**Product**
A 1:12 doll's-house library armchair in the early nineteenth-century style: polished dark show frame, long swept-back buttoned back, dimpled seat, open padded arms, plum upholstery, and castors.

**Who needs it and why**
- Adult collectors who furnish room boxes. They lift the chair between finger and thumb, nudge it into place and may seat a doll in it. It is a display piece, not a toy.
- It is looked at closely from every side, including behind.

**Targets**
- Size: at most 60 mm wide, 105 mm deep and 105 mm high, however the castors point.
- Mass: at most 25 g.
- Seat top: 25 to 35 mm above the floor.
- Doll: up to 35 mm across the hips and 50 g, seated without tipping the chair.
- Castors: at most 5 mm high; they roll and steer when the chair is nudged on a smooth floor.
- Standing: with three wheels on a flat plate, at most 0.3 mm under the fourth.
- Stability: empty and with its wheels blocked, it stands on an 8° slope in any direction.

**Handling loads, without damage**
- 5 N down on the seat.
- 5 N on the middle of the back, with the seat held.
- 2 N sideways anywhere on an arm.
- 3 N down on any castor, as when a wheel catches while the chair is lifted.

**Environment**
Dry, heated rooms; light dusting.

**Volume and cost**
- 600 a year, in small batches.
- A premium piece: looks come before cost.

**Maker**
A miniature-furniture workshop. Skilled handwork is available, but there is no budget for moulds or press tools.

# The design

**What fingers do to a chair this small**

The doll weighs 0.5 N, so fingers set the loads. The hard cases are a sideways push on an arm, a thumb on the back and a caught castor. The long back also hangs behind the wheels, so every gram in it counts against stability.

**Wood or cast metal**

A cast tin-alloy frame would give crisp scrolls. The four seat rails alone, at the sections used here, hold about 4.3 cm³, or 31 g at 7.3 g/cm³. That breaks the 25 g limit before the chair has a back. Slimmer rails might save the weight, but casting needs moulds, which the brief rules out. I choose maple, stained and lacquered. Its close grain holds a 0.5 mm edge rounding.

**Cutting the frame so that the grain runs the right way**

Each side is 3 mm thick and the sides stand 44 mm apart. The arm pads bulge a little inward and leave 43.6 mm for the doll.

Stile and rear leg are one piece, so the upright has no joint of its own at the seat. Arm and support could also be one, but grain along the arm would then cross the support's slender neck, where it splits. The support is therefore a separate piece with the grain running up it.

Stile, arm, support and side rail form a closed loop, so the arm helps to hold the back. The side rail laps 4.5 mm onto the inside of the rear leg, because glue on its end grain alone would be weak. Fourteen 1 mm bamboo dowels pin the joints.

Stiles, arms and supports are routed from thin board, which needs only a program and a drilling jig. Inside corners keep a 0.8 mm radius for the cutter. The edge rounding runs past the joints, so the glue faces stay square. The seat rails are cut from planed strip, and the front legs are turned.

**A long back behind short legs**

The back leans 23° over its straight middle and ends in a rearward scroll. The scroll reaches 42 mm behind the rear wheels' contact when those castors trail, and 45 mm when they swing forward. I sweep the rear legs backward to recover some base. Sweeping them much further would steady the chair, but it would run the grain out through the side of the leg.

Without a weight in front, the chair's 19 g would act about 5 mm ahead of the rear wheels when those castors swing forward. That is about 100 g mm, which a 50 g doll overcomes from 2 mm behind the wheels. A 5 g brass bar, 6 × 3 × 33 mm, is therefore glued behind the front rail, out of sight. It acts 34 mm ahead of the wheels and adds 170 g mm. The doll's weight can then fall 270 / 50 = 5.4 mm behind them.

The back must also be light. A 3 mm plywood panel would weigh about 7 g (42.9 × 82 × 3 mm at 0.68 g/cm³) and would not take the crest's 15 mm bend. Birch aircraft plywood of 0.8 mm weighs about 1.9 g and bends hot. It is glued into rebates in two round cross rails, whose spigots enter the stiles.

A 5 N thumb at mid-back gives 5 × 80 / 4 = 100 N mm in the panel. Across the middle row of three thread holes the section modulus is 39.9 × 0.8² / 6 = 4.3 mm³, so the stress is about 23 MPa. That is roughly a third of what this plywood bears.

**Deep buttons without a mould**

A moulded cushion would fix the dimples exactly, but 600 chairs don't pay for the mould. I use two layers of sheet foam: 3 mm whole, then 2 mm with a 9 mm opening at each tuft. Thread pulls the cloth into the opening and presses it on the lower layer, which keeps the thread taut. The dimples are a little over 3 mm deep.

The back has 13 knotted buttons in rows of 3, 2, 3, 2 and 3; the seat has five plain stitches. The covers are cut flat, stretched by hand and hemmed out of sight. A second cloth hides the hems and ties behind the back.

Foam of 30 kg/m³ and cloth of at most 250 g/m² keep the weight down. The seat sits on 3 mm birch plywood. This is stronger than 5 N needs, but it gives the cushion an upright edge.

**Castors that steer at 3.8 mm high**

A wheel straight under its swivel would not trail. It would also foul the swivel's riveted tail: the wheel's top is 3.0 mm above the floor and the tail reaches down to 2.97 mm. I set the 3 mm wheel 1.7 mm off the swivel axis, which clears the tail and gives the floor a lever.

Per newton on the wheel, oiled brass resists with about 0.12 × 1.7 = 0.2 N mm. A smooth floor steers with about 0.25 × 1.7 = 0.43 N mm. Dry brass, at 0.3, would resist with 0.51 N mm and the wheel might skid, so each swivel gets a drop of clock oil.

The fork is folded from 0.3 mm brass strip and drilled after folding, so its axle holes line up. Wheel, axle and stem are turned from brass. The stem's flange bears against the foot and takes the fork's thrust, so nothing rubs on wood. The wheel has 0.1 mm of play on its axle and 0.15 mm on each side.

**What is bought**

Embroidery thread for the buttons and sewing thread for the seat come ready to use. Bamboo rod, flat brass bar, aircraft plywood, foam, felt and cloth are bought as stock and cut here.

**Closing the frame round the cushion**

Behind the arm supports the covered seat is 49 mm wide, more than the 44 mm between the arms. It can't drop in afterwards, so the frame closes round it.

1. Dowel and glue each support, side rail and arm together, then join them to the stile.
2. Pad, cover and tuft the back and the seat. Rivet the castors and wrap the arm pads.
3. Glue the end rails to one side, the brass bar behind the front rail, and the back to the same side. Slide the seat in under the arm from the open side, lower it on, gluing it only to the end rails, and close with the other side.
4. Glue in the front legs and let the frame set on a flat plate.
5. Glue in the arm pads and the castor stems, and push each castor home.

**Check against the brief**

- **Size: met.** The chair is about 91 mm high and 91 mm deep, of 105 mm each. It is 50.4 mm wide over the arm pads, and 53.4 mm with the rear castors turned outward, of 60 mm.
- **Mass: to be tested.** The estimate is 21 to 24 g, with the 5 g bar in front.
- **Seat height: met,** at about 30 mm, within 25 to 35 mm.
- **Doll: partly missed.** The width (43.6 mm for 35 mm) and the weight on the seat (0.5 N, where 5 N is allowed) are met. A heavy doll that leans on the back puts its torso behind the rear wheels. With the brass bar, the chair holds a 50 g doll whose weight falls up to 5 mm behind them in the worst castor position. One with a heavy head can put it further back and still tip the chair. This comes of the long swept back. The 25 g limit leaves no room for much more weight. Before release, a way must be worked out to set the rear wheels further back without running the grain out of the leg, until a leaning 50 g doll can't tip the chair however the castors point. The model doesn't have this longer base yet.
- **Castors: height met,** at 3.8 mm of 5 mm. Rolling is met by calculation: per newton, even a dry axle resists with 0.3 × 0.35 = 0.11 N mm, and the floor turns the wheel with 0.25 × 1.5 = 0.38 N mm. Steering is to be tested.
- **Standing: to be tested** on each batch. All four wheels are drawn in one plane, and the flat setting plate has to keep them there.
- **8° slope: met by calculation.** With the brass bar, the chair's weight acts about 270 / 24 = 11 mm ahead of the rear wheels in the worst castor position, and about 31 mm up. It tips backward at about 20°. Heavy foam and cloth would eat into this.
- **5 N on the seat: met by calculation.** If one end rail takes it all, it sees 5 × 34 / 4 = 43 N mm, or about 2.6 MPa. At a front corner the offset wheel bends the leg's spigot with 5 × 1.7 = 8.5 N mm, about 12 MPa. Maple bears about 100 MPa in bending, and a sound glue joint about 10 MPa in shear.
- **5 N on the back: met by calculation** at the middle. The panel sees about 23 MPa. A cross rail sees 2.5 × 44 / 4 = 27.5 N mm on at least 1.05 mm³ beside its rebate, or 26 MPa at most. With its ends held rigid, its spigots would see 2.5 × 44 / 8 = 13.8 N mm on 0.24 mm³, or 57 MPa. At a top corner one stile takes nearly all of it, with about four times the bending at its foot, and its foot joint is then near its estimated limit. That joint has to be proved before release, or the leg widened there to take a longer lap.
- **2 N on an arm: met by calculation** at the support's foot. At the pad's top, 22 mm above the rail, it gives 44 N mm there. If the glued face gave nothing, the foot would tip over the rail's outer edge, whose 0.3 mm rounding leaves a lever of 1.2 mm. The two dowels would then pull 44 / 1.2 = 37 N over 15.7 mm² of glue, or 2.3 MPa. An end rail's single dowel, if it held the side alone, would see 2 × 25 / 1.45 = 34 N over 7.9 mm², or 4.4 MPa. A push on the scroll also twists the support's neck, which is to be tested.
- **3 N on a castor: met by calculation** at the glue. The worst case is a rear castor turned sideways. The foot's rounded edge leaves its flange only 1.0 mm to prise on, so the stem is pulled with 3 × 2.7 / 1.0 = 8.1 N over 5.6 mm², or 1.4 MPa. The riveted tails are to be tested.
- **Heated rooms and dusting: to be tested** on a sample, for opened joints and snagged threads.
- **Cost: not costed.** The tufting and covering are slow handwork. A first batch has to be timed, also to show whether 600 a year can be made.

The arm scroll and the sweep of the rear leg have short grain. They are the places most likely to break if the chair is dropped. The brief names no drop, so the buyer is still to be asked whether it must survive one.

design.py (build123d, millimetres) builds the pieces and their assembly, and ends with product, the parts list, where each made piece names the folder of its shop programs. Its other words: bodies: what moves as one, the first standing still; joins: how the copies of a body hold; joints: a tree, each at 0 in the pose drawn; rolls: how it runs on the floor; order: each copy with the way it comes from, and how far; show: about six seconds of the product at work; along: threaded on before the wire is fixed; in_place: wound, tied or threaded where it sits; carries: the load of its use; yearly: how many are made in a year; spec: the ratings, loads, sizes and flows of such a product.

FILE: design.py
"""Doll's-house library armchair, 1:12: routed and turned show-wood frame, tufted cushions, brass swivel castors."""
from functools import cache
from itertools import combinations
from math import cos, dist, exp, hypot, pi, prod, sqrt, tanh

from build123d import *


# Frame. x = 0 is the front face of the rear legs; outlines are (x, z) of the side view.
WIDTH, SIDE_T, EDGE_R = 50, 3, 0.5
INSIDE, SIDE_Y = WIDTH - 2 * SIDE_T, (WIDTH - SIDE_T) / 2
CORNER_R = 0.8  # inside corners of stiles and arms keep the cutter's radius
SEAT_L, RAIL_TOP, RAIL_H, RAIL_R = 40.5, 20.5, 3.5, 0.3
RAIL_W, RAIL_LAP = 8, 4.5  # the side rail laps onto the inside of the rear leg
RAIL_Y, RAIL_Z, RAIL_LOW = (WIDTH - RAIL_W) / 2, RAIL_TOP - RAIL_H / 2, RAIL_TOP - RAIL_H
END_RAIL_L, END_RAIL_XS = WIDTH - 2 * RAIL_W, (RAIL_W / 2 - RAIL_LAP, SEAT_L - RAIL_W / 2)
WEIGHT_W, WEIGHT_L, WEIGHT_H = 6, 33, 3  # brass bar behind the front end rail, against tipping backward
WEIGHT_X = END_RAIL_XS[1] - (RAIL_W + WEIGHT_W) / 2
GLUE = 0.05  # room for glue in a round seat
DOWEL_D, DOWEL_L, DOWEL_HOLE, DOWEL_DEEP = 1, 5, 1.1, 2.7
ROOT_DOWEL, NECK_DOWEL_X, FOOT_DOWEL_XS = (-23.2, 45.7), 26.4, (34.2, 36.1)
FOOT_DEEP = DOWEL_L / 2  # the foot's two dowels go into the support first, and bottom there

# Line of the back, from the axis of the lower cross rail to that of the upper one: flat, hollow, flat, crest, flat.
LOW_AXIS, LEAN, SCROLL_R = (-2.4, 22.5), 23, 2
END_FLAT, HOLLOW_R, HOLLOW_TURN, MID_FLAT, CREST_R, CREST_TURN = 2, 42, 42, 39, 14, 35
ROLL_R, ROLL_SOCKET, ROLL_SPIGOT_L, SOCKET_DEEP = 1.5, 1.4, 1.6, 1.8
BACK = Rot(0, 90 - LEAN, 0)  # the pieces of the back are built lying flat, and stood up by this
SIDE = Plane(BACK.inverse() * Plane.XZ.location)

# Stile and rear leg. A run of arcs is its heading at the start, then the points that it passes.
NECK_ANGLE, STILE_NOSE, KNEE, HEEL_X, TOE_X = 35, 0.6, (-5.3, RAIL_TOP), -8.8, -4.1
STILE_REAR = (-42, (-39.5, 77.3), (-35.5, 68), (-27.8, 48))
LEG_REAR, LEG_FRONT = (-80, (-4.6, 12.5), (-6.3, 7.6)), (-90, (-1.8, 8))

# Arm: root, recess for the pad, scroll, and the support down to its foot. Its line runs on over the recess, and past root and foot.
ROOT_TOP, ROOT_LOW, CROOK, CUSP = (-25.5, 49.6), (-23.5, 44.3), (25, 38.8), (31.5, 37.8)
RECESS, OVER_RECESS = [(-6.3, 41.8), (23.2, 40.6)], [(-5, 42.8), (22, 41.6)]
FOOT_REAR, FOOT_FRONT, ROOT_L = (34, 19.5), (39.7, 19.5), 5.7
NECK_Z, SUPPORT_GRAIN = 37.9, 72  # the support is a piece of its own, with the grain along it
ARM_FALL, ARM_UNDER, ARM_SCROLL = -28, (182, (-2, 39.6)), (10, (32.3, 40.7), (34.6, 36.4), (30.9, 35.7))
SUPPORT_REAR, SUPPORT_FRONT = (-92, (27.3, 28.5)), (105, (36.5, 24.3), (28.3, 33), (27.6, 36.8), (29.3, 38.6))

# Front leg. The turning runs through (radius, height above the foot): taper, ring, vase, cove, collar.
LEG_X, LEG_Y, FOOT_R, FOOT_FLARE = 38, 22, 1.6, 70
LEG_TURNING = [(2.05, 2.4), (2.25, 2.85), (2.25, 4.4), (2, 5), (2.35, 8), (2, 10), (2.1, 10.9), (2.3, 13.2)]
LEG_SOCKET, LEG_SPIGOT_L = 2, 3.2

# Castor
CASTOR_H, TRAIL, REAR_STEM_X, WHEEL_D, WHEEL_W, WHEEL_CHAMFER = 3.8, 1.7, -6.2, 3, 1.7, 0.2
FORK_T, FORK_W, FORK_BEND_R, FORK_L, EYE_R, EYE_ENDS = 0.3, 2.6, 0.25, 2.8, 1.1, (255, 55)
AXLE_HEAD_D, AXLE_HEAD_H, AXLE_Z = 1.1, 0.15, WHEEL_D / 2
AXLE_D, AXLE_HOLE, AXLE_HOLLOW, FLARE_T = 0.7, 0.8, 0.45, 0.15
STEM_HOLE, STEM_DEEP, STEM_L, FLANGE_D, FLANGE_T = 0.9, 2.4, 2.1, 2.6, 0.3
JOURNAL_D, JOURNAL_L, JOURNAL_HOLLOW, FLARE_D, SWIVEL_HOLE = 0.9, FORK_T + 0.08, 0.6, 1.5, 1
FORK_TOP = CASTOR_H - FLANGE_T

# Upholstery. Heights of the cloth count from the former or board: at the edge, under a tuft, between tufts.
CLOTH, DIMPLE_R, FOLD_DEPTH, FOLD_W = 0.5, 3.1, 0.28, 1.2
HEM, FORMER_T, BOARD_T, TUFT_HOLE, THREAD_D, TIE_D, TIE_H = 3, 0.8, 3, 1, 0.3, 2, 0.4
FORMER_W, FORMER_REAR = INSIDE - 2 * (CLOTH + GLUE), ROLL_R - FORMER_T
BACK_HEIGHTS, BACK_SHOULDER, TOP_SHOULDER = (0.2, 2.7, 6.2), 3.5, 12
FIRST_ROW, ROW_PITCH, BUTTON_PITCH, KNOT_D, KNOT_L, PLEAT = 10, 13.4, 12, 1.3, 2.2, 9
BACK_TUFTS = [(FIRST_ROW + row * ROW_PITCH, k * BUTTON_PITCH) for row in range(5) for k in ((-0.5, 0.5) if row % 2 else (-1, 0, 1))]
BOARD_X, BOARD_L, BOARD_W, WAIST_X, WAIST_L, BOARD_Z = 0.6, 39, 48, 25, 5, RAIL_TOP + CLOTH
SEAT_HEIGHTS, SEAT_SHOULDER = (0.5, 2.7, 5.9), 3
DIMPLE_X, DIMPLE_DX, DIMPLE_DY, STITCH_D, STITCH_L = 22, 8.5, 10.5, 0.6, 1
SEAT_TUFTS = [(DIMPLE_X, 0), *((DIMPLE_X + i * DIMPLE_DX, j * DIMPLE_DY) for i in (-1, 1) for j in (-1, 1))]
PAD_L, PAD_W, PAD_H, PAD_SEAM = 28, 3.4, 2, 0.1

# Padding: two layers of sheet foam, the upper one smaller and cut away round each tuft. Both are drawn as cut, so that cloth and thread press on them.
# A layer: height of its underside, thickness, inset from the edges, inset from the top of the back, opening at a tuft.
LOWER_FOAM, UPPER_FOAM = (0, 3, 1, 3, 0), (3, 2, 3, 10, 9)
# With foam of 30 kg/m3, cloth of 250 g/m2 at most and the front weight, the chair stands at about 20 degrees however its castors point
ON_FLOOR, HANGING = (Align.CENTER, Align.CENTER, Align.MIN), (Align.CENTER, Align.CENTER, Align.MAX)


def arcs(start, heading, *points):
    """Arcs through the points, each tangent to the one before."""
    way = Vector(1, 0).rotate(Axis.Z, heading)
    for point in points:
        start, way = point, TangentArc(start, point, tangent=way) % 1


def back_line(w):
    """The line of the back, w in front of the cross rails' axes."""
    way = Vector(0, 1).rotate(Axis.Z, LEAN + HOLLOW_TURN)
    with BuildLine(mode=Mode.PRIVATE) as line:
        e = PolarLine(Vector(LOW_AXIS) + way.rotate(Axis.Z, -90) * w, END_FLAT, direction=way)
        e = JernArc(e @ 1, e % 1, HOLLOW_R - w, -HOLLOW_TURN)
        e = PolarLine(e @ 1, MID_FLAT, direction=e % 1)
        e = JernArc(e @ 1, e % 1, CREST_R + w, CREST_TURN)
        PolarLine(e @ 1, END_FLAT, direction=e % 1)
    return line.wire()


def band(rear, front):
    """The strip of the side view between two lines of the back."""
    a, b = back_line(rear), back_line(front)
    return Face(Wire([*a.edges(), *b.edges(), Edge.make_line(a @ 0, b @ 0), Edge.make_line(a @ 1, b @ 1)]))


def across(profile, width):
    """A profile of the side view, drawn out across the back."""
    return Solid.extrude(SIDE.offset(-width / 2) * profile, SIDE.z_dir * width)


def on_back(line, s, y=0):
    """The plane that touches the back s along the line: x down the back, z toward the sitter."""
    side = SIDE * line
    at, way = side @ (s / line.length), side % (s / line.length)
    return Plane(at + Vector(0, y, 0), x_dir=-way, z_dir=Vector(0, 1, 0).cross(way))


SPINE, FORMER_LINE = back_line(0), back_line(ROLL_R)
ROLL_AXES = [SPINE @ 0, SPINE @ 1]
ROLL_PLACES = [on_back(SPINE, 0).location * Rot(0, 0, 180), on_back(SPINE, SPINE.length).location]
BACK_TUFT_PLACES = [on_back(FORMER_LINE, s, y).location for s, y in BACK_TUFTS]


def drill(at, way, d, depth=None):
    with Locations(Plane(at, z_dir=way)):
        Hole(d / 2, depth)


def round_corners(sketch, *points):
    fillet([sketch.vertices().sort_by_distance(p)[0] for p in points], CORNER_R)


@cache
def stile_outline():
    front, heel, toe = back_line(SCROLL_R), (HEEL_X, CASTOR_H), (TOE_X, CASTOR_H)
    neck = ROLL_AXES[1] + Vector(0, -SCROLL_R).rotate(Axis.Z, NECK_ANGLE)
    with BuildSketch(mode=Mode.PRIVATE) as outline:
        with BuildLine():
            add(front)
            TangentArc(front @ 1, neck, tangent=front % 1)
            arcs(neck, *STILE_REAR, KNEE)
            arcs(KNEE, *LEG_REAR, heel)
            Line(heel, toe)
            arcs((0, RAIL_LOW), *LEG_FRONT, toe)
            Polyline((0, RAIL_LOW), (0, RAIL_TOP), front @ 0 - front % 0 * STILE_NOSE, front @ 0)
        make_face()
        round_corners(outline, neck, KNEE)
    return outline.face()


def routed(outline, eased):
    """A board whose edges are rounded along the eased line. That line runs past the joints, so their faces stay square and full."""
    with BuildPart(mode=Mode.PRIVATE) as board:
        extrude(eased, SIDE_T / 2, both=True)
        fillet(board.faces().filter_by(Plane.XY).edges(), EDGE_R)
        extrude(outline, SIDE_T, both=True, mode=Mode.INTERSECT)
    return board.part


@cache
def stile_line():
    """The stile's outline, with the stubs of side rail and arm."""
    root = Location(ROOT_DOWEL, LEAN) * Pos(0, EDGE_R)
    with BuildSketch(mode=Mode.PRIVATE) as line:
        add(stile_outline())
        with Locations((0, RAIL_Z)):
            Rectangle(SIDE_T, RAIL_H)
        with Locations(root):
            Rectangle(SIDE_T, ROOT_L)
        round_corners(line, (0, RAIL_LOW), (0, RAIL_TOP), *[(root * Pos(0, end * ROOT_L / 2)).position for end in (-1, 1)])
    return line.face()


def make_stile(inward):
    """Stile and rear leg in one; inward: the way along y that its sockets face."""
    face = Vector(0, inward * SIDE_T / 2, 0)
    with BuildPart() as stile:
        add(SIDE * routed(stile_outline(), stile_line()))
        for axis in ROLL_AXES:
            drill(SIDE.from_local_coords(axis) + face, face, ROLL_SOCKET, SOCKET_DEEP)
        for at in (ROOT_DOWEL, (0, RAIL_Z)):
            drill(SIDE.from_local_coords(at), SIDE.x_dir, DOWEL_HOLE, DOWEL_DEEP)
        drill(SIDE.from_local_coords((REAR_STEM_X, CASTOR_H)), SIDE.y_dir, STEM_HOLE, STEM_DEEP)
    return stile.part


@cache
def arm_line():
    """Arm and support as one, before recess and joints are cut."""
    with BuildSketch(mode=Mode.PRIVATE) as line:
        with BuildLine():
            arcs(ROOT_TOP, ARM_FALL, OVER_RECESS[0])
            Line(OVER_RECESS)
            arcs(OVER_RECESS[1], *ARM_SCROLL, CUSP)
            arcs(FOOT_FRONT, *SUPPORT_FRONT, CUSP)
            Line(FOOT_FRONT, FOOT_REAR)
            arcs(CROOK, *SUPPORT_REAR, FOOT_REAR)
            arcs(CROOK, *ARM_UNDER, ROOT_LOW)
            Line(ROOT_LOW, ROOT_TOP)
        make_face()
        round_corners(line, CUSP, CROOK, *OVER_RECESS)
    return line.face()


def support_between(low, high):
    """The support's part of the arm's line between two heights."""
    return (arm_line() & Pos(0, (low + high) / 2) * Face.make_rect(2 * SEAT_L, high - low)).faces().sort_by(Axis.Y)[0]


@cache
def arm_outline():
    """Coped to the stile, recessed for the pad, and cut off at the support's neck."""
    with BuildSketch(mode=Mode.PRIVATE) as outline:
        add(arm_line())
        add([band(-SCROLL_R, SCROLL_R), support_between(0, NECK_Z)], mode=Mode.SUBTRACT)
        Polygon(*RECESS, *[(x, z + PAD_H) for x, z in RECESS[::-1]], align=None, mode=Mode.SUBTRACT)
        round_corners(outline, *RECESS)
    return outline.face()


def make_arm():
    with BuildPart() as arm:
        add(Plane.XZ * routed(arm_outline(), arm_line()))
        drill(Plane.XZ.from_local_coords(ROOT_DOWEL), (1, 0, 0), DOWEL_HOLE, DOWEL_DEEP)
        drill((NECK_DOWEL_X, 0, NECK_Z), (0, 0, 1), DOWEL_HOLE, DOWEL_DEEP)
    return arm.part


def make_arm_support():
    with BuildPart() as support:
        add(Plane.XZ * routed(support_between(RAIL_TOP, NECK_Z), arm_line()))
        drill((NECK_DOWEL_X, 0, NECK_Z), (0, 0, 1), DOWEL_HOLE, DOWEL_DEEP)
        for x in FOOT_DOWEL_XS:
            drill((x, 0, RAIL_TOP), (0, 0, 1), DOWEL_HOLE, FOOT_DEEP)
    return support.part


def make_side_rail():
    """Rebated for the rear leg. Turned over, it serves the other side."""
    with BuildPart() as rail:
        with BuildSketch(Plane.YZ.offset(-RAIL_LAP)):
            RectangleRounded(RAIL_W, RAIL_H, RAIL_R)
        extrude(amount=RAIL_LAP + SEAT_L)
        with Locations((0, -RAIL_W / 2, 0)):
            Box(RAIL_LAP, SIDE_T, RAIL_H, align=(Align.MAX, Align.MIN, Align.CENTER), mode=Mode.SUBTRACT)
        drill((0, RAIL_Y - SIDE_Y, 0), (1, 0, 0), DOWEL_HOLE, DOWEL_DEEP)
        for x in FOOT_DOWEL_XS:
            drill((x, RAIL_Y - SIDE_Y, 0), (0, 0, 1), DOWEL_HOLE)
        drill((LEG_X, RAIL_Y - LEG_Y, 0), (0, 0, 1), LEG_SOCKET)
        for x in END_RAIL_XS:
            drill((x, RAIL_W / 2, 0), (0, 1, 0), DOWEL_HOLE, DOWEL_DEEP)
    return rail.part


def make_end_rail():
    with BuildPart() as rail:
        with BuildSketch(Plane.XZ):
            RectangleRounded(RAIL_W, RAIL_H, RAIL_R)
        extrude(amount=END_RAIL_L / 2, both=True)
        for end in (-1, 1):
            drill((0, end * END_RAIL_L / 2, 0), (0, 1, 0), DOWEL_HOLE, DOWEL_DEEP)
    return rail.part


def make_front_weight():
    # Flat brass bar, sawn to length
    with BuildPart() as weight:
        Box(WEIGHT_W, WEIGHT_L, WEIGHT_H)
    return weight.part


def make_dowel():
    with BuildPart() as dowel:
        Cylinder(DOWEL_D / 2, DOWEL_L)
    return dowel.part


def make_back_rail():
    # Round cross rail with a spigot at each end and a rebate for the former
    with BuildPart() as rail:
        Cylinder(ROLL_R, INSIDE, rotation=(90, 0, 0))
        Cylinder((ROLL_SOCKET - GLUE) / 2, INSIDE + 2 * ROLL_SPIGOT_L, rotation=(90, 0, 0))
        with Locations((0, 0, FORMER_REAR)):
            Box(ROLL_R, WIDTH, FORMER_T, align=(Align.MIN, Align.CENTER, Align.MIN), mode=Mode.SUBTRACT)
    return rail.part


@cache
def leg_outline():
    top, spigot = RAIL_LOW - CASTOR_H, (LEG_SOCKET - GLUE) / 2
    with BuildLine(mode=Mode.PRIVATE) as outline:
        arcs((FOOT_R, 0), FOOT_FLARE, *LEG_TURNING)
        Polyline(LEG_TURNING[-1], (spigot, top), (spigot, top + LEG_SPIGOT_L), (0, top + LEG_SPIGOT_L), (0, 0), (FOOT_R, 0))
    return Face(outline.wire())


def make_front_leg():
    with BuildPart() as leg:
        with BuildSketch(Plane.XZ):
            add(leg_outline())
        revolve(axis=Axis.Z)
        drill((0, 0, 0), (0, 0, 1), STEM_HOLE, STEM_DEEP)
    return leg.part


@cache
def cheek_outline():
    """The fork's cheek below its bend."""
    top = FORK_TOP - FORK_T - FORK_BEND_R
    rear, front = (Vector(TRAIL, AXLE_Z) + Vector(EYE_R, 0).rotate(Axis.Z, a) for a in EYE_ENDS)
    with BuildLine(mode=Mode.PRIVATE) as outline:
        eye = ThreePointArc(rear, (TRAIL + EYE_R, AXLE_Z), front)
        TangentArc(rear, (-FORK_L / 2, top), tangent=-(eye % 0))
        Polyline(front, (FORK_L / 2, top), (-FORK_L / 2, top))
    return Face(outline.wire())


def make_fork():
    with BuildPart() as fork:
        with BuildSketch(Plane.YZ):
            with Locations((0, FORK_TOP / 2)):
                RectangleRounded(FORK_W, FORK_TOP, FORK_BEND_R + FORK_T)
                RectangleRounded(FORK_W - 2 * FORK_T, FORK_TOP - 2 * FORK_T, FORK_BEND_R, mode=Mode.SUBTRACT)
        extrude(amount=FORK_L / 2, both=True)
        split(bisect_by=Plane.XY.offset(FORK_TOP - FORK_T - FORK_BEND_R))
        with BuildSketch(Plane.XZ.offset(FORK_W / 2 - FORK_T), Plane.XZ.offset(-FORK_W / 2)):
            add(cheek_outline())
        extrude(amount=FORK_T)
        drill((TRAIL, 0, AXLE_Z), (0, 1, 0), AXLE_HOLE)
        drill((0, 0, FORK_TOP), (0, 0, 1), SWIVEL_HOLE)
    return fork.part


def make_wheel():
    with BuildPart() as wheel:
        Cylinder(WHEEL_D / 2, WHEEL_W)
        chamfer(wheel.edges().filter_by(GeomType.CIRCLE), WHEEL_CHAMFER)
        Hole(AXLE_HOLE / 2)
    return wheel.part


def make_axle():
    # Plain rivet with a hollow tail, which is flared while a slotted shim beside the wheel keeps the cheeks apart
    with BuildPart() as axle:
        Cylinder(AXLE_D / 2, FORK_W)
        with Locations((0, 0, -FORK_W / 2)):
            Cylinder(AXLE_HEAD_D / 2, AXLE_HEAD_H, align=HANGING)
        with Locations((0, 0, FORK_W / 2)):
            Cylinder(AXLE_HEAD_D / 2, FLARE_T, align=ON_FLOOR)
            Hole(AXLE_HOLLOW / 2, FLARE_T)
    return axle.part


def make_stem():
    # The flange seats on the foot and keeps the glue above it. Below, it is the fork's thrust face, and gets a drop of clock oil before the stem is glued in
    # The journal's hollow tail is flared under the fork by a punch that stops at the fork's end play
    with BuildPart() as stem:
        Cylinder((STEM_HOLE - GLUE) / 2, FLANGE_T + STEM_L, align=ON_FLOOR)
        Cylinder(FLANGE_D / 2, FLANGE_T, align=ON_FLOOR)
        Cylinder(JOURNAL_D / 2, JOURNAL_L, align=HANGING)
        with Locations((0, 0, -JOURNAL_L)):
            Cylinder(FLARE_D / 2, FLARE_T, align=HANGING)
            Hole(JOURNAL_HOLLOW / 2, FLARE_T)
    return stem.part


def crowded(start, end, steps):
    """Places from start to end, closer together toward both."""
    return [start + (end - start) * (1 - cos(pi * k / steps)) / 2 for k in range(steps + 1)]


def shoulder(*insets):
    """0 at a cushion's edges, rounding up to 1; the insets count in widths of the shoulder."""
    return sqrt(tanh(1 / hypot(*(1 / inset for inset in insets)))) if min(insets) > 0 else 0


def diamonds(tufts):
    return [(a, b) for a, b in combinations(tufts, 2) if a[0] != b[0] and dist(a, b) < 1.2 * ROW_PITCH]


def tufting(p, tufts, folds, heights):
    """Height of the cloth above its edge at p: dimples at the tufts, and shallow folds between them."""
    edge, tuft, full = heights
    dimples = prod(1 - exp(-(dist(p, t) / DIMPLE_R) ** 1.5) for t in tufts)
    reach = {t: hypot(dist(p, t), DIMPLE_R / 2) for fold in folds for t in fold}
    creases = prod(1 - FOLD_DEPTH * exp((dist(a, b) - reach[a] - reach[b]) / FOLD_W) for a, b in folds)
    return tuft - edge + (full - tuft) * dimples * creases


def cushion(sections, low, skin):
    """A loft through (plane, [(y, height), ...]), with upright sides and a flat bottom at low, and grown all round by skin."""
    grid, wires = [[plane.from_local_coords((0, y, h)) for y, h in points] for plane, points in sections], []
    for i, ((plane, points), row) in enumerate(zip(sections, grid)):
        along, crown = 2 * i / (len(grid) - 1) - 1, []
        for j, p in enumerate(row):
            side = (j == len(row) - 1) - (j == 0)
            if side or abs(along) == 1:
                crown.append(p + (plane.x_dir * along + plane.y_dir * side) * skin)
            else:
                crown.append(p + (grid[i + 1][j] - grid[i - 1][j]).cross(row[j + 1] - row[j - 1]).normalized() * skin)
        feet = [plane.from_local_coords((along * skin, side * (points[-1][0] + skin), low - skin)) for side in (1, -1)]
        wires.append(Wire([Edge.make_spline(crown, parameters=list(range(len(crown)))), *Wire.make_polygon([crown[-1], *feet, crown[0]], close=False).edges()]))
    return Solid.make_loft(wires)


@cache
def back_cushion(skin=0):
    """Former and padding as one body, or with a skin of cloth round it."""
    length, half, sections = FORMER_LINE.length, FORMER_W / 2, []
    folds = diamonds(BACK_TUFTS) + [((s, y), (s + PLEAT, y)) for s, y in BACK_TUFTS[-3:]]
    for s in crowded(length, 0, 96):
        end = min(s / BACK_SHOULDER, (length - s) / TOP_SHOULDER)
        points = [(y, BACK_HEIGHTS[0] + shoulder(end, (half - abs(y)) / BACK_SHOULDER) * tufting((s, y), BACK_TUFTS, folds, BACK_HEIGHTS)) for y in crowded(-half, half, 54)]
        sections.append((on_back(FORMER_LINE, s), points))
    return cushion(sections, -FORMER_T, skin)


def rolls(radius, width):
    return [across(Pos(axis) * Face(Wire.make_circle(radius)), width) for axis in ROLL_AXES]

def make_back_former():
    # Birch aircraft plywood, bent hot, with a hole behind each button
    with BuildPart() as former:
        add(across(band(FORMER_REAR, ROLL_R), FORMER_W))
        with Locations(BACK_TUFT_PLACES):
            Hole(TUFT_HOLE / 2, 2 * FORMER_T)
    return former.part


def make_back_padding(low, thickness, inset, top_inset, opening):
    with BuildPart() as padding:
        add(across(band(ROLL_R + low, ROLL_R + low + thickness), FORMER_W - 2 * inset))
        with Locations(on_back(FORMER_LINE, inset).location, on_back(FORMER_LINE, FORMER_LINE.length - top_inset).location * Rot(0, 0, 180)):
            Box(2 * top_inset, WIDTH, WIDTH, align=(Align.MIN, Align.CENTER, Align.CENTER), mode=Mode.SUBTRACT)
        if opening:
            with Locations(BACK_TUFT_PLACES):
                Hole(opening / 2, 2 * (low + thickness))
    return padding.part

def between_hems():
    """The room behind the former that the hems leave free; they are clipped short of the cross rails."""
    with BuildPart(mode=Mode.PRIVATE) as room:
        add(across(band(-CLOTH, FORMER_REAR + FORMER_T / 2), FORMER_W - 2 * HEM))
        for place in ROLL_PLACES:
            with Locations(place * Pos(0, 0, FORMER_T / 4)):
                Box(HEM, FORMER_W - CLOTH, 2 * FORMER_REAR, align=(Align.MIN, Align.CENTER, Align.CENTER))
    return room.part


def make_back_cover():
    """Rolled round both cross rails, its side edges turned in behind the former."""
    with BuildPart() as cover:
        add(back_cushion(CLOTH))
        add(between_hems(), mode=Mode.SUBTRACT)
        add(rolls(ROLL_R + CLOTH, INSIDE))
        add(rolls(ROLL_R, WIDTH), mode=Mode.SUBTRACT)
        add(back_cushion(), mode=Mode.SUBTRACT)
    return cover.part


def make_outer_back():
    # Plain cloth over the hems and the ties
    with BuildPart() as cloth:
        add(across(band(FORMER_REAR - 2 * CLOTH, FORMER_REAR - CLOTH), INSIDE - 2 * GLUE))
        for place in ROLL_PLACES:
            with Locations(place):
                Box(2 * END_FLAT, WIDTH, 2 * END_FLAT, mode=Mode.SUBTRACT)
    return cloth.part


@cache
def board_outline():
    """Narrower in front, to pass between the arm supports."""
    half = [(BOARD_X, BOARD_W / 2), (WAIST_X, BOARD_W / 2), (WAIST_X + WAIST_L, FORMER_W / 2), (BOARD_X + BOARD_L, FORMER_W / 2)]
    with BuildSketch(mode=Mode.PRIVATE) as outline:
        Polygon(*[(x, -y) for x, y in half], *half[::-1], align=None)
        fillet(outline.vertices().filter_by_position(Axis.X, WAIST_X, WAIST_X + WAIST_L), WAIST_L)
    return outline.face()


@cache
def seat_cushion(skin=0):
    """Board and padding as one body, or with a skin of cloth round it."""
    sections = []
    folds = diamonds(SEAT_TUFTS) + [((x, y), (x, 2 * y)) for x, y in SEAT_TUFTS[1:]] + [SEAT_TUFTS[-2:]]
    for s in crowded(0, BOARD_L, 48):
        x = BOARD_X + s
        half = half_width(x)
        end = min(s, BOARD_L - s) / SEAT_SHOULDER
        points = [(y, SEAT_HEIGHTS[0] + shoulder(end, (half - abs(y)) / SEAT_SHOULDER) * tufting((x, y), SEAT_TUFTS, folds, SEAT_HEIGHTS)) for y in crowded(-half, half, 54)]
        sections.append((Plane((x, 0, BOARD_T)), points))
    return cushion(sections, -BOARD_T, skin)


def half_width(x):
    return (board_outline() & Edge.make_line((x, 0), (x, WIDTH))).bounding_box().max.Y


def make_seat_board():
    # Birch plywood with a hole under each dimple
    with BuildPart() as board:
        extrude(board_outline(), BOARD_T)
        with Locations(SEAT_TUFTS):
            Hole(TUFT_HOLE / 2)
    return board.part


def make_seat_padding(low, thickness, inset, _, opening):
    with BuildPart() as padding:
        with BuildSketch(Plane.XY.offset(BOARD_T + low)):
            offset(board_outline(), -inset)
        extrude(amount=thickness)
        if opening:
            with Locations(SEAT_TUFTS):
                Hole(opening / 2, BOARD_T + low + thickness)
    return padding.part


def make_seat_cover():
    """Its edges are turned in under the board."""
    with BuildPart() as cover:
        add(seat_cushion(CLOTH))
        add(seat_cushion(), mode=Mode.SUBTRACT)
        with Locations((BOARD_X + BOARD_L / 2, 0)):
            Box(BOARD_L - 2 * HEM, FORMER_W - 2 * HEM, 4 * CLOTH, mode=Mode.SUBTRACT)
    return cover.part


def make_tuft(knot_d, knot_l, height, behind):
    # Thread that is knotted on the cloth and drawn through padding and backing. Behind, it runs on to the next hole, and a dab of glue locks it: the disc
    with BuildPart() as tuft:
        with Locations((0, 0, height + CLOTH + knot_d / 2)):
            Cylinder(knot_d / 2, knot_l - knot_d, rotation=(0, 90, 0))
            with GridLocations(knot_l - knot_d, 0, 2, 1):
                Sphere(knot_d / 2, rotation=(0, 90, 0))
        with Locations((0, 0, -behind)):
            Cylinder(THREAD_D / 2, behind + height + CLOTH + knot_d / 2, align=ON_FLOOR)
            Cylinder(TIE_D / 2, TIE_H, align=HANGING)
    return tuft.part


def make_arm_felt():
    # Plum strip that fills the arm pad; the cloth draws its corners round
    with BuildPart() as felt:
        with Locations((0, 0, PAD_H / 2)):
            Box(PAD_L, PAD_W - 2 * CLOTH, PAD_H - 2 * CLOTH)
    return felt.part


def make_arm_cover():
    """Wrapped round the felt: its hems meet underneath, and are glued to the floor of the recess."""
    with BuildPart() as cover:
        with BuildSketch(Plane.YZ):
            with Locations((0, PAD_H / 2)):
                SlotOverall(PAD_W, PAD_H)
                SlotOverall(PAD_W - 2 * CLOTH, PAD_H - 2 * CLOTH, mode=Mode.SUBTRACT)
            Rectangle(PAD_SEAM, PAD_H, mode=Mode.SUBTRACT)
        extrude(amount=PAD_L / 2, both=True)
    return cover.part


SIDES = (-1, 1)  # the sitter's right, then left
CASTORS = [(LEG_X, side * LEG_Y, 0) for side in SIDES] + [(REAR_STEM_X, side * SIDE_Y, 180) for side in SIDES]  # x, y, heading
CASTOR_PLACES = [Location((x, y, 0), (0, 0, heading)) for x, y, heading in CASTORS]
ON_AXLE = Location((TRAIL, 0, AXLE_Z), (-90, 0, 0))

if __name__ == "__main__":
    arm, side_rail, end_rail, back_rail, leg, dowel = make_arm(), make_side_rail(), make_end_rail(), make_back_rail(), make_front_leg(), make_dowel()
    support, fork, wheel, axle, stem, arm_felt, arm_cover = make_arm_support(), make_fork(), make_wheel(), make_axle(), make_stem(), make_arm_felt(), make_arm_cover()
    button, stitch = make_tuft(KNOT_D, KNOT_L, BACK_HEIGHTS[1], FORMER_T), make_tuft(STITCH_D, STITCH_L, SEAT_HEIGHTS[1], BOARD_T)
    recess = Plane.XZ * Edge.make_line(*RECESS)
    pads = [Pos(0, side * SIDE_Y) * Plane(recess @ 0.5, x_dir=recess % 0, y_dir=(0, 1, 0)).location for side in SIDES]
    dowels = [place for side in SIDES for place in (
        *[Location((x, side * SIDE_Y, RAIL_TOP)) for x in FOOT_DOWEL_XS], Location((NECK_DOWEL_X, side * SIDE_Y, NECK_Z)),
        *[Location((x, side * SIDE_Y, z), (0, 90, 0)) for x, z in (ROOT_DOWEL, (0, RAIL_Z))],
        *[Location((x, side * END_RAIL_L / 2, RAIL_Z), (90, 0, 0)) for x in END_RAIL_XS])]
    assembly = Compound(children=[
        Pos(0, -SIDE_Y) * BACK * make_stile(1),  # Right stile-1
        Pos(0, SIDE_Y) * BACK * make_stile(-1),  # Left stile-1
        *[Pos(0, side * SIDE_Y) * arm for side in SIDES],  # Arm
        *[Pos(0, side * SIDE_Y) * support for side in SIDES],  # Arm support
        *[Location((0, side * RAIL_Y, RAIL_Z), (90 + 90 * side, 0, 0)) * side_rail for side in SIDES],  # Side rail
        *[Pos(x, 0, RAIL_Z) * end_rail for x in END_RAIL_XS],  # End rail
        Pos(WEIGHT_X, 0, RAIL_Z) * make_front_weight(),  # Front weight-1
        *[place * dowel for place in dowels],  # Dowel
        *[Pos(LEG_X, side * LEG_Y, CASTOR_H) * leg for side in SIDES],  # Front leg
        *[BACK * place * back_rail for place in ROLL_PLACES],  # Back rail
        BACK * make_back_former(),  # Back former-1
        BACK * make_back_padding(*LOWER_FOAM),  # Back padding-1
        BACK * make_back_padding(*UPPER_FOAM),  # Back top padding-1
        BACK * make_back_cover(),  # Back cover-1
        BACK * make_outer_back(),  # Outer back-1
        *[BACK * place * button for place in BACK_TUFT_PLACES],  # Button knot
        Pos(0, 0, BOARD_Z) * make_seat_board(),  # Seat board-1
        Pos(0, 0, BOARD_Z) * make_seat_padding(*LOWER_FOAM),  # Seat padding-1
        Pos(0, 0, BOARD_Z) * make_seat_padding(*UPPER_FOAM),  # Seat top padding-1
        Pos(0, 0, BOARD_Z) * make_seat_cover(),  # Seat cover-1
        *[Pos(x, y, BOARD_Z + BOARD_T) * stitch for x, y in SEAT_TUFTS],  # Seat stitch
        *[place * arm_felt for place in pads],  # Arm pad felt
        *[place * arm_cover for place in pads],  # Arm pad cover
        *[place * fork for place in CASTOR_PLACES],  # Castor fork
        *[place * ON_AXLE * wheel for place in CASTOR_PLACES],  # Castor wheel
        *[place * ON_AXLE * axle for place in CASTOR_PLACES],  # Castor axle
        *[place * Pos(0, 0, FORK_TOP) * stem for place in CASTOR_PLACES],  # Castor stem
    ])


def copies(name, count, first=1):
    return [f"{name}-{k}" for k in range(first, first + count)]


def made(name, material, finish, **more):
    return name, {"folder": name.lower().replace(" ", "_"), "material": material, "finish": finish, **more}


def side_steps(n, stile):
    foot_1, foot_2, neck, root, rear, *across_seat = copies("Dowel", 7, 7 * n - 6)
    inward = [0, -SIDES[n - 1], 0]
    return [{"group": f"arm {n}", "steps": [
                {"put": [f"Arm support-{n}"]}, {"put": [foot_1, foot_2], "from": DOWN, "travel": 10}, {"put": [f"Side rail-{n}"], "from": DOWN, "travel": 10},
                {"put": [neck], "from": UP, "travel": 10}, {"put": [f"Arm-{n}"], "from": UP, "travel": 10}]},
            {"group": f"side {n}", "steps": [{"put": [stile]}, {"put": [root, rear], "from": [1, 0, 0], "travel": 10},
                                             {"put": [f"@arm {n}"], "from": [1, 0, 0], "travel": 20}, {"put": across_seat, "from": inward, "travel": 10}]}]


def side_joins(n, stile):
    arm, support, rail = f"Arm-{n}", f"Arm support-{n}", f"Side rail-{n}"
    pinned = [(support, rail), (support, rail), (arm, support), (arm, stile), (rail, stile), (rail, "End rail-1"), (rail, "End rail-2")]
    return [(pin, piece) for pin, pair in zip(copies("Dowel", 7, 7 * n - 6), pinned) for piece in pair] + pinned[1:] + [
        (f"Front leg-{n}", rail), ("Back rail-1", stile), ("Back rail-2", stile), (f"Castor stem-{n}", f"Front leg-{n}"), (f"Castor stem-{n + 2}", stile),
        (f"Arm pad cover-{n}", arm), (f"Arm pad cover-{n}", f"Arm pad felt-{n}"), ("Seat cover-1", f"End rail-{n}"),
        ("Back former-1", f"Back rail-{n}"), ("Back cover-1", f"Back rail-{n}"), ("Back cover-1", stile)]


UP, DOWN, FROM_BACK = [0, 0, 1], [0, 0, -1], (BACK * Plane.XY.location).z_axis.direction
STAINED, PLUM = "#6e2a10 varnish", "#560c38 fabric"
STILES, BUTTONS, STITCHES = ["Right stile-1", "Left stile-1"], copies("Button knot", len(BACK_TUFTS)), copies("Seat stitch", len(SEAT_TUFTS))
product = {
    "name": "Miniature tufted library armchair, 1:12",
    "yearly": 600,
    "pieces": dict([
        *[made(name, "maple", STAINED) for name in ("Right stile", "Left stile", "Arm", "Arm support", "Side rail", "End rail", "Front leg")],
        made("Back rail", "maple", "maple"), made("Dowel", "bamboo", "bamboo"), made("Back former", "plywood", "plywood"),
        made("Seat board", "plywood", "plywood"), made("Arm pad felt", "felt", PLUM),
        *[made(name, "foam", "foam") for name in ("Back padding", "Back top padding", "Seat padding", "Seat top padding")],
        *[made(name, "fabric", PLUM) for name in ("Back cover", "Outer back", "Seat cover", "Arm pad cover")],
        made("Castor fork", "brass C260", "brass"), made("Castor axle", "brass C260", "brass", set=True),
        made("Front weight", "brass C360", "brass"), made("Castor wheel", "brass C360", "brass"), made("Castor stem", "brass C260", "brass", set=True),
        ("Button knot", {"bought": "embroidery thread, French knot", "material": "fabric", "finish": PLUM}),
        ("Seat stitch", {"bought": "sewing thread", "material": "fabric", "finish": PLUM})]),
    "bodies": {"frame": STILES, **{f"fork {n}": [f"Castor fork-{n}", f"Castor axle-{n}"] for n in (1, 2, 3, 4)}, **{f"wheel {n}": [f"Castor wheel-{n}"] for n in (1, 2, 3, 4)}},
    "joins": [*[[a, b, "glue"] for n, stile in enumerate(STILES, 1) for a, b in side_joins(n, stile)],
              *[[a, b, "glue"] for a, b in (("Back padding-1", "Back former-1"), ("Back cover-1", "Back former-1"), ("Outer back-1", "Back cover-1"),
                                            ("Seat padding-1", "Seat board-1"), ("Seat cover-1", "Seat board-1"),
                                            ("Back top padding-1", "Back padding-1"), ("Seat top padding-1", "Seat padding-1"),
                                            ("Front weight-1", "End rail-2"))],
              *[[knot, "Back former-1", "glue"] for knot in BUTTONS], *[[knot, "Seat board-1", "glue"] for knot in STITCHES],
              *[[knot, "Back cover-1", "sew"] for knot in BUTTONS], *[[knot, "Seat cover-1", "sew"] for knot in STITCHES],
              *[[f"Castor axle-{n}", f"Castor fork-{n}", "stake"] for n in (1, 2, 3, 4)]],
    "joints": [joint for n, place in enumerate(CASTOR_PLACES, 1) for joint in (
        {"name": f"swivel {n}", "type": "hinge", "on": "frame", "moves": f"fork {n}", "at": (place * Pos(0, 0, FORK_TOP)).position, "axis": UP},
        {"name": f"wheel {n}", "type": "hinge", "on": f"fork {n}", "moves": f"wheel {n}", "at": (place * ON_AXLE).position, "axis": [0, 1, 0]})],
    "rolls": {"along": [1, 0, 0], "wheels": [[f"wheel {n}", f"Castor wheel-{n}"] for n in (1, 2, 3, 4)]},
    "order": [
        *[step for n, stile in enumerate(STILES, 1) for step in side_steps(n, stile)],
        # "wound": each cover is cut flat and stretched over its padding by hand, and its hems are turned in and glued
        {"group": "back", "steps": [
            {"put": ["Back former-1"]}, *[{"put": [f"Back rail-{n}"], "from": -(BACK * place).z_axis.direction, "travel": 10} for n, place in enumerate(ROLL_PLACES, 1)],
            {"put": ["Back padding-1"], "from": FROM_BACK, "travel": 30}, {"put": ["Back top padding-1"], "from": FROM_BACK, "travel": 30},
            {"put": ["Back cover-1"], "in_place": "wound"}, {"put": BUTTONS, "in_place": "tied"}, {"put": ["Outer back-1"], "from": -FROM_BACK, "travel": 30}]},
        {"group": "seat", "steps": [
            {"put": ["Seat board-1"]}, {"put": ["Seat padding-1"], "from": UP, "travel": 15}, {"put": ["Seat top padding-1"], "from": UP, "travel": 15},
            {"put": ["Seat cover-1"], "in_place": "wound"}, {"put": STITCHES, "in_place": "tied"}]},
        *[{"group": f"castor {n}", "steps": [
            {"put": [f"Castor fork-{n}"]}, {"put": [f"Castor stem-{n}"], "from": UP, "travel": 10},
            {"put": [f"Castor wheel-{n}"], "from": DOWN, "travel": 10}, {"put": [f"Castor axle-{n}"], "from": -place.y_axis.direction, "travel": 10}]}
          for n, place in enumerate(CASTOR_PLACES, 1)],
        *[{"group": f"pad {n}", "steps": [{"put": [f"Arm pad felt-{n}"]}, {"put": [f"Arm pad cover-{n}"], "in_place": "wound"}]} for n in (1, 2)],
        {"put": ["@side 1"]}, {"put": copies("End rail", 2), "from": [0, 1, 0], "travel": 15}, {"put": ["Front weight-1"], "from": DOWN, "travel": 15}, {"put": ["@back"], "from": [0, 1, 0], "travel": 15},
        {"put": ["@seat"], "path": [[0, 0, 1], [0, 55, 0]]}, {"put": ["@side 2"], "from": [0, 1, 0], "travel": 15}, {"put": copies("Front leg", 2), "from": DOWN, "travel": 15},
        *[{"put": [f"@pad {n}"], "from": UP, "travel": 10} for n in (1, 2)],
        *[{"put": [f"@castor {n}"], "from": DOWN, "travel": 10} for n in (1, 2, 3, 4)]],
    "show": [{"move": {"swivel 1": 180, "swivel 2": -180}, "seconds": 1}, {"move": {"roll": 30}, "seconds": 1.75},
             {"move": {"swivel 1": 0, "swivel 2": 0, "swivel 3": 180, "swivel 4": -180}, "seconds": 1}, {"move": {"roll": 0}, "seconds": 1.75}, {"move": {"swivel 3": 0, "swivel 4": 0}, "seconds": 0.5}],
    "carries": [{"on": ["Seat cover-1"], "newtons": 5}],
    "spec": {"size": [90, 50, 90], "loads": [*[{"on": f"Arm-{n}", "newtons": 2, "way": [0, side, 0]} for n, side in enumerate(SIDES, 1)],
                                             *[{"on": fork, "newtons": 3, "way": DOWN} for fork in copies("Castor fork", 4)]]},
}
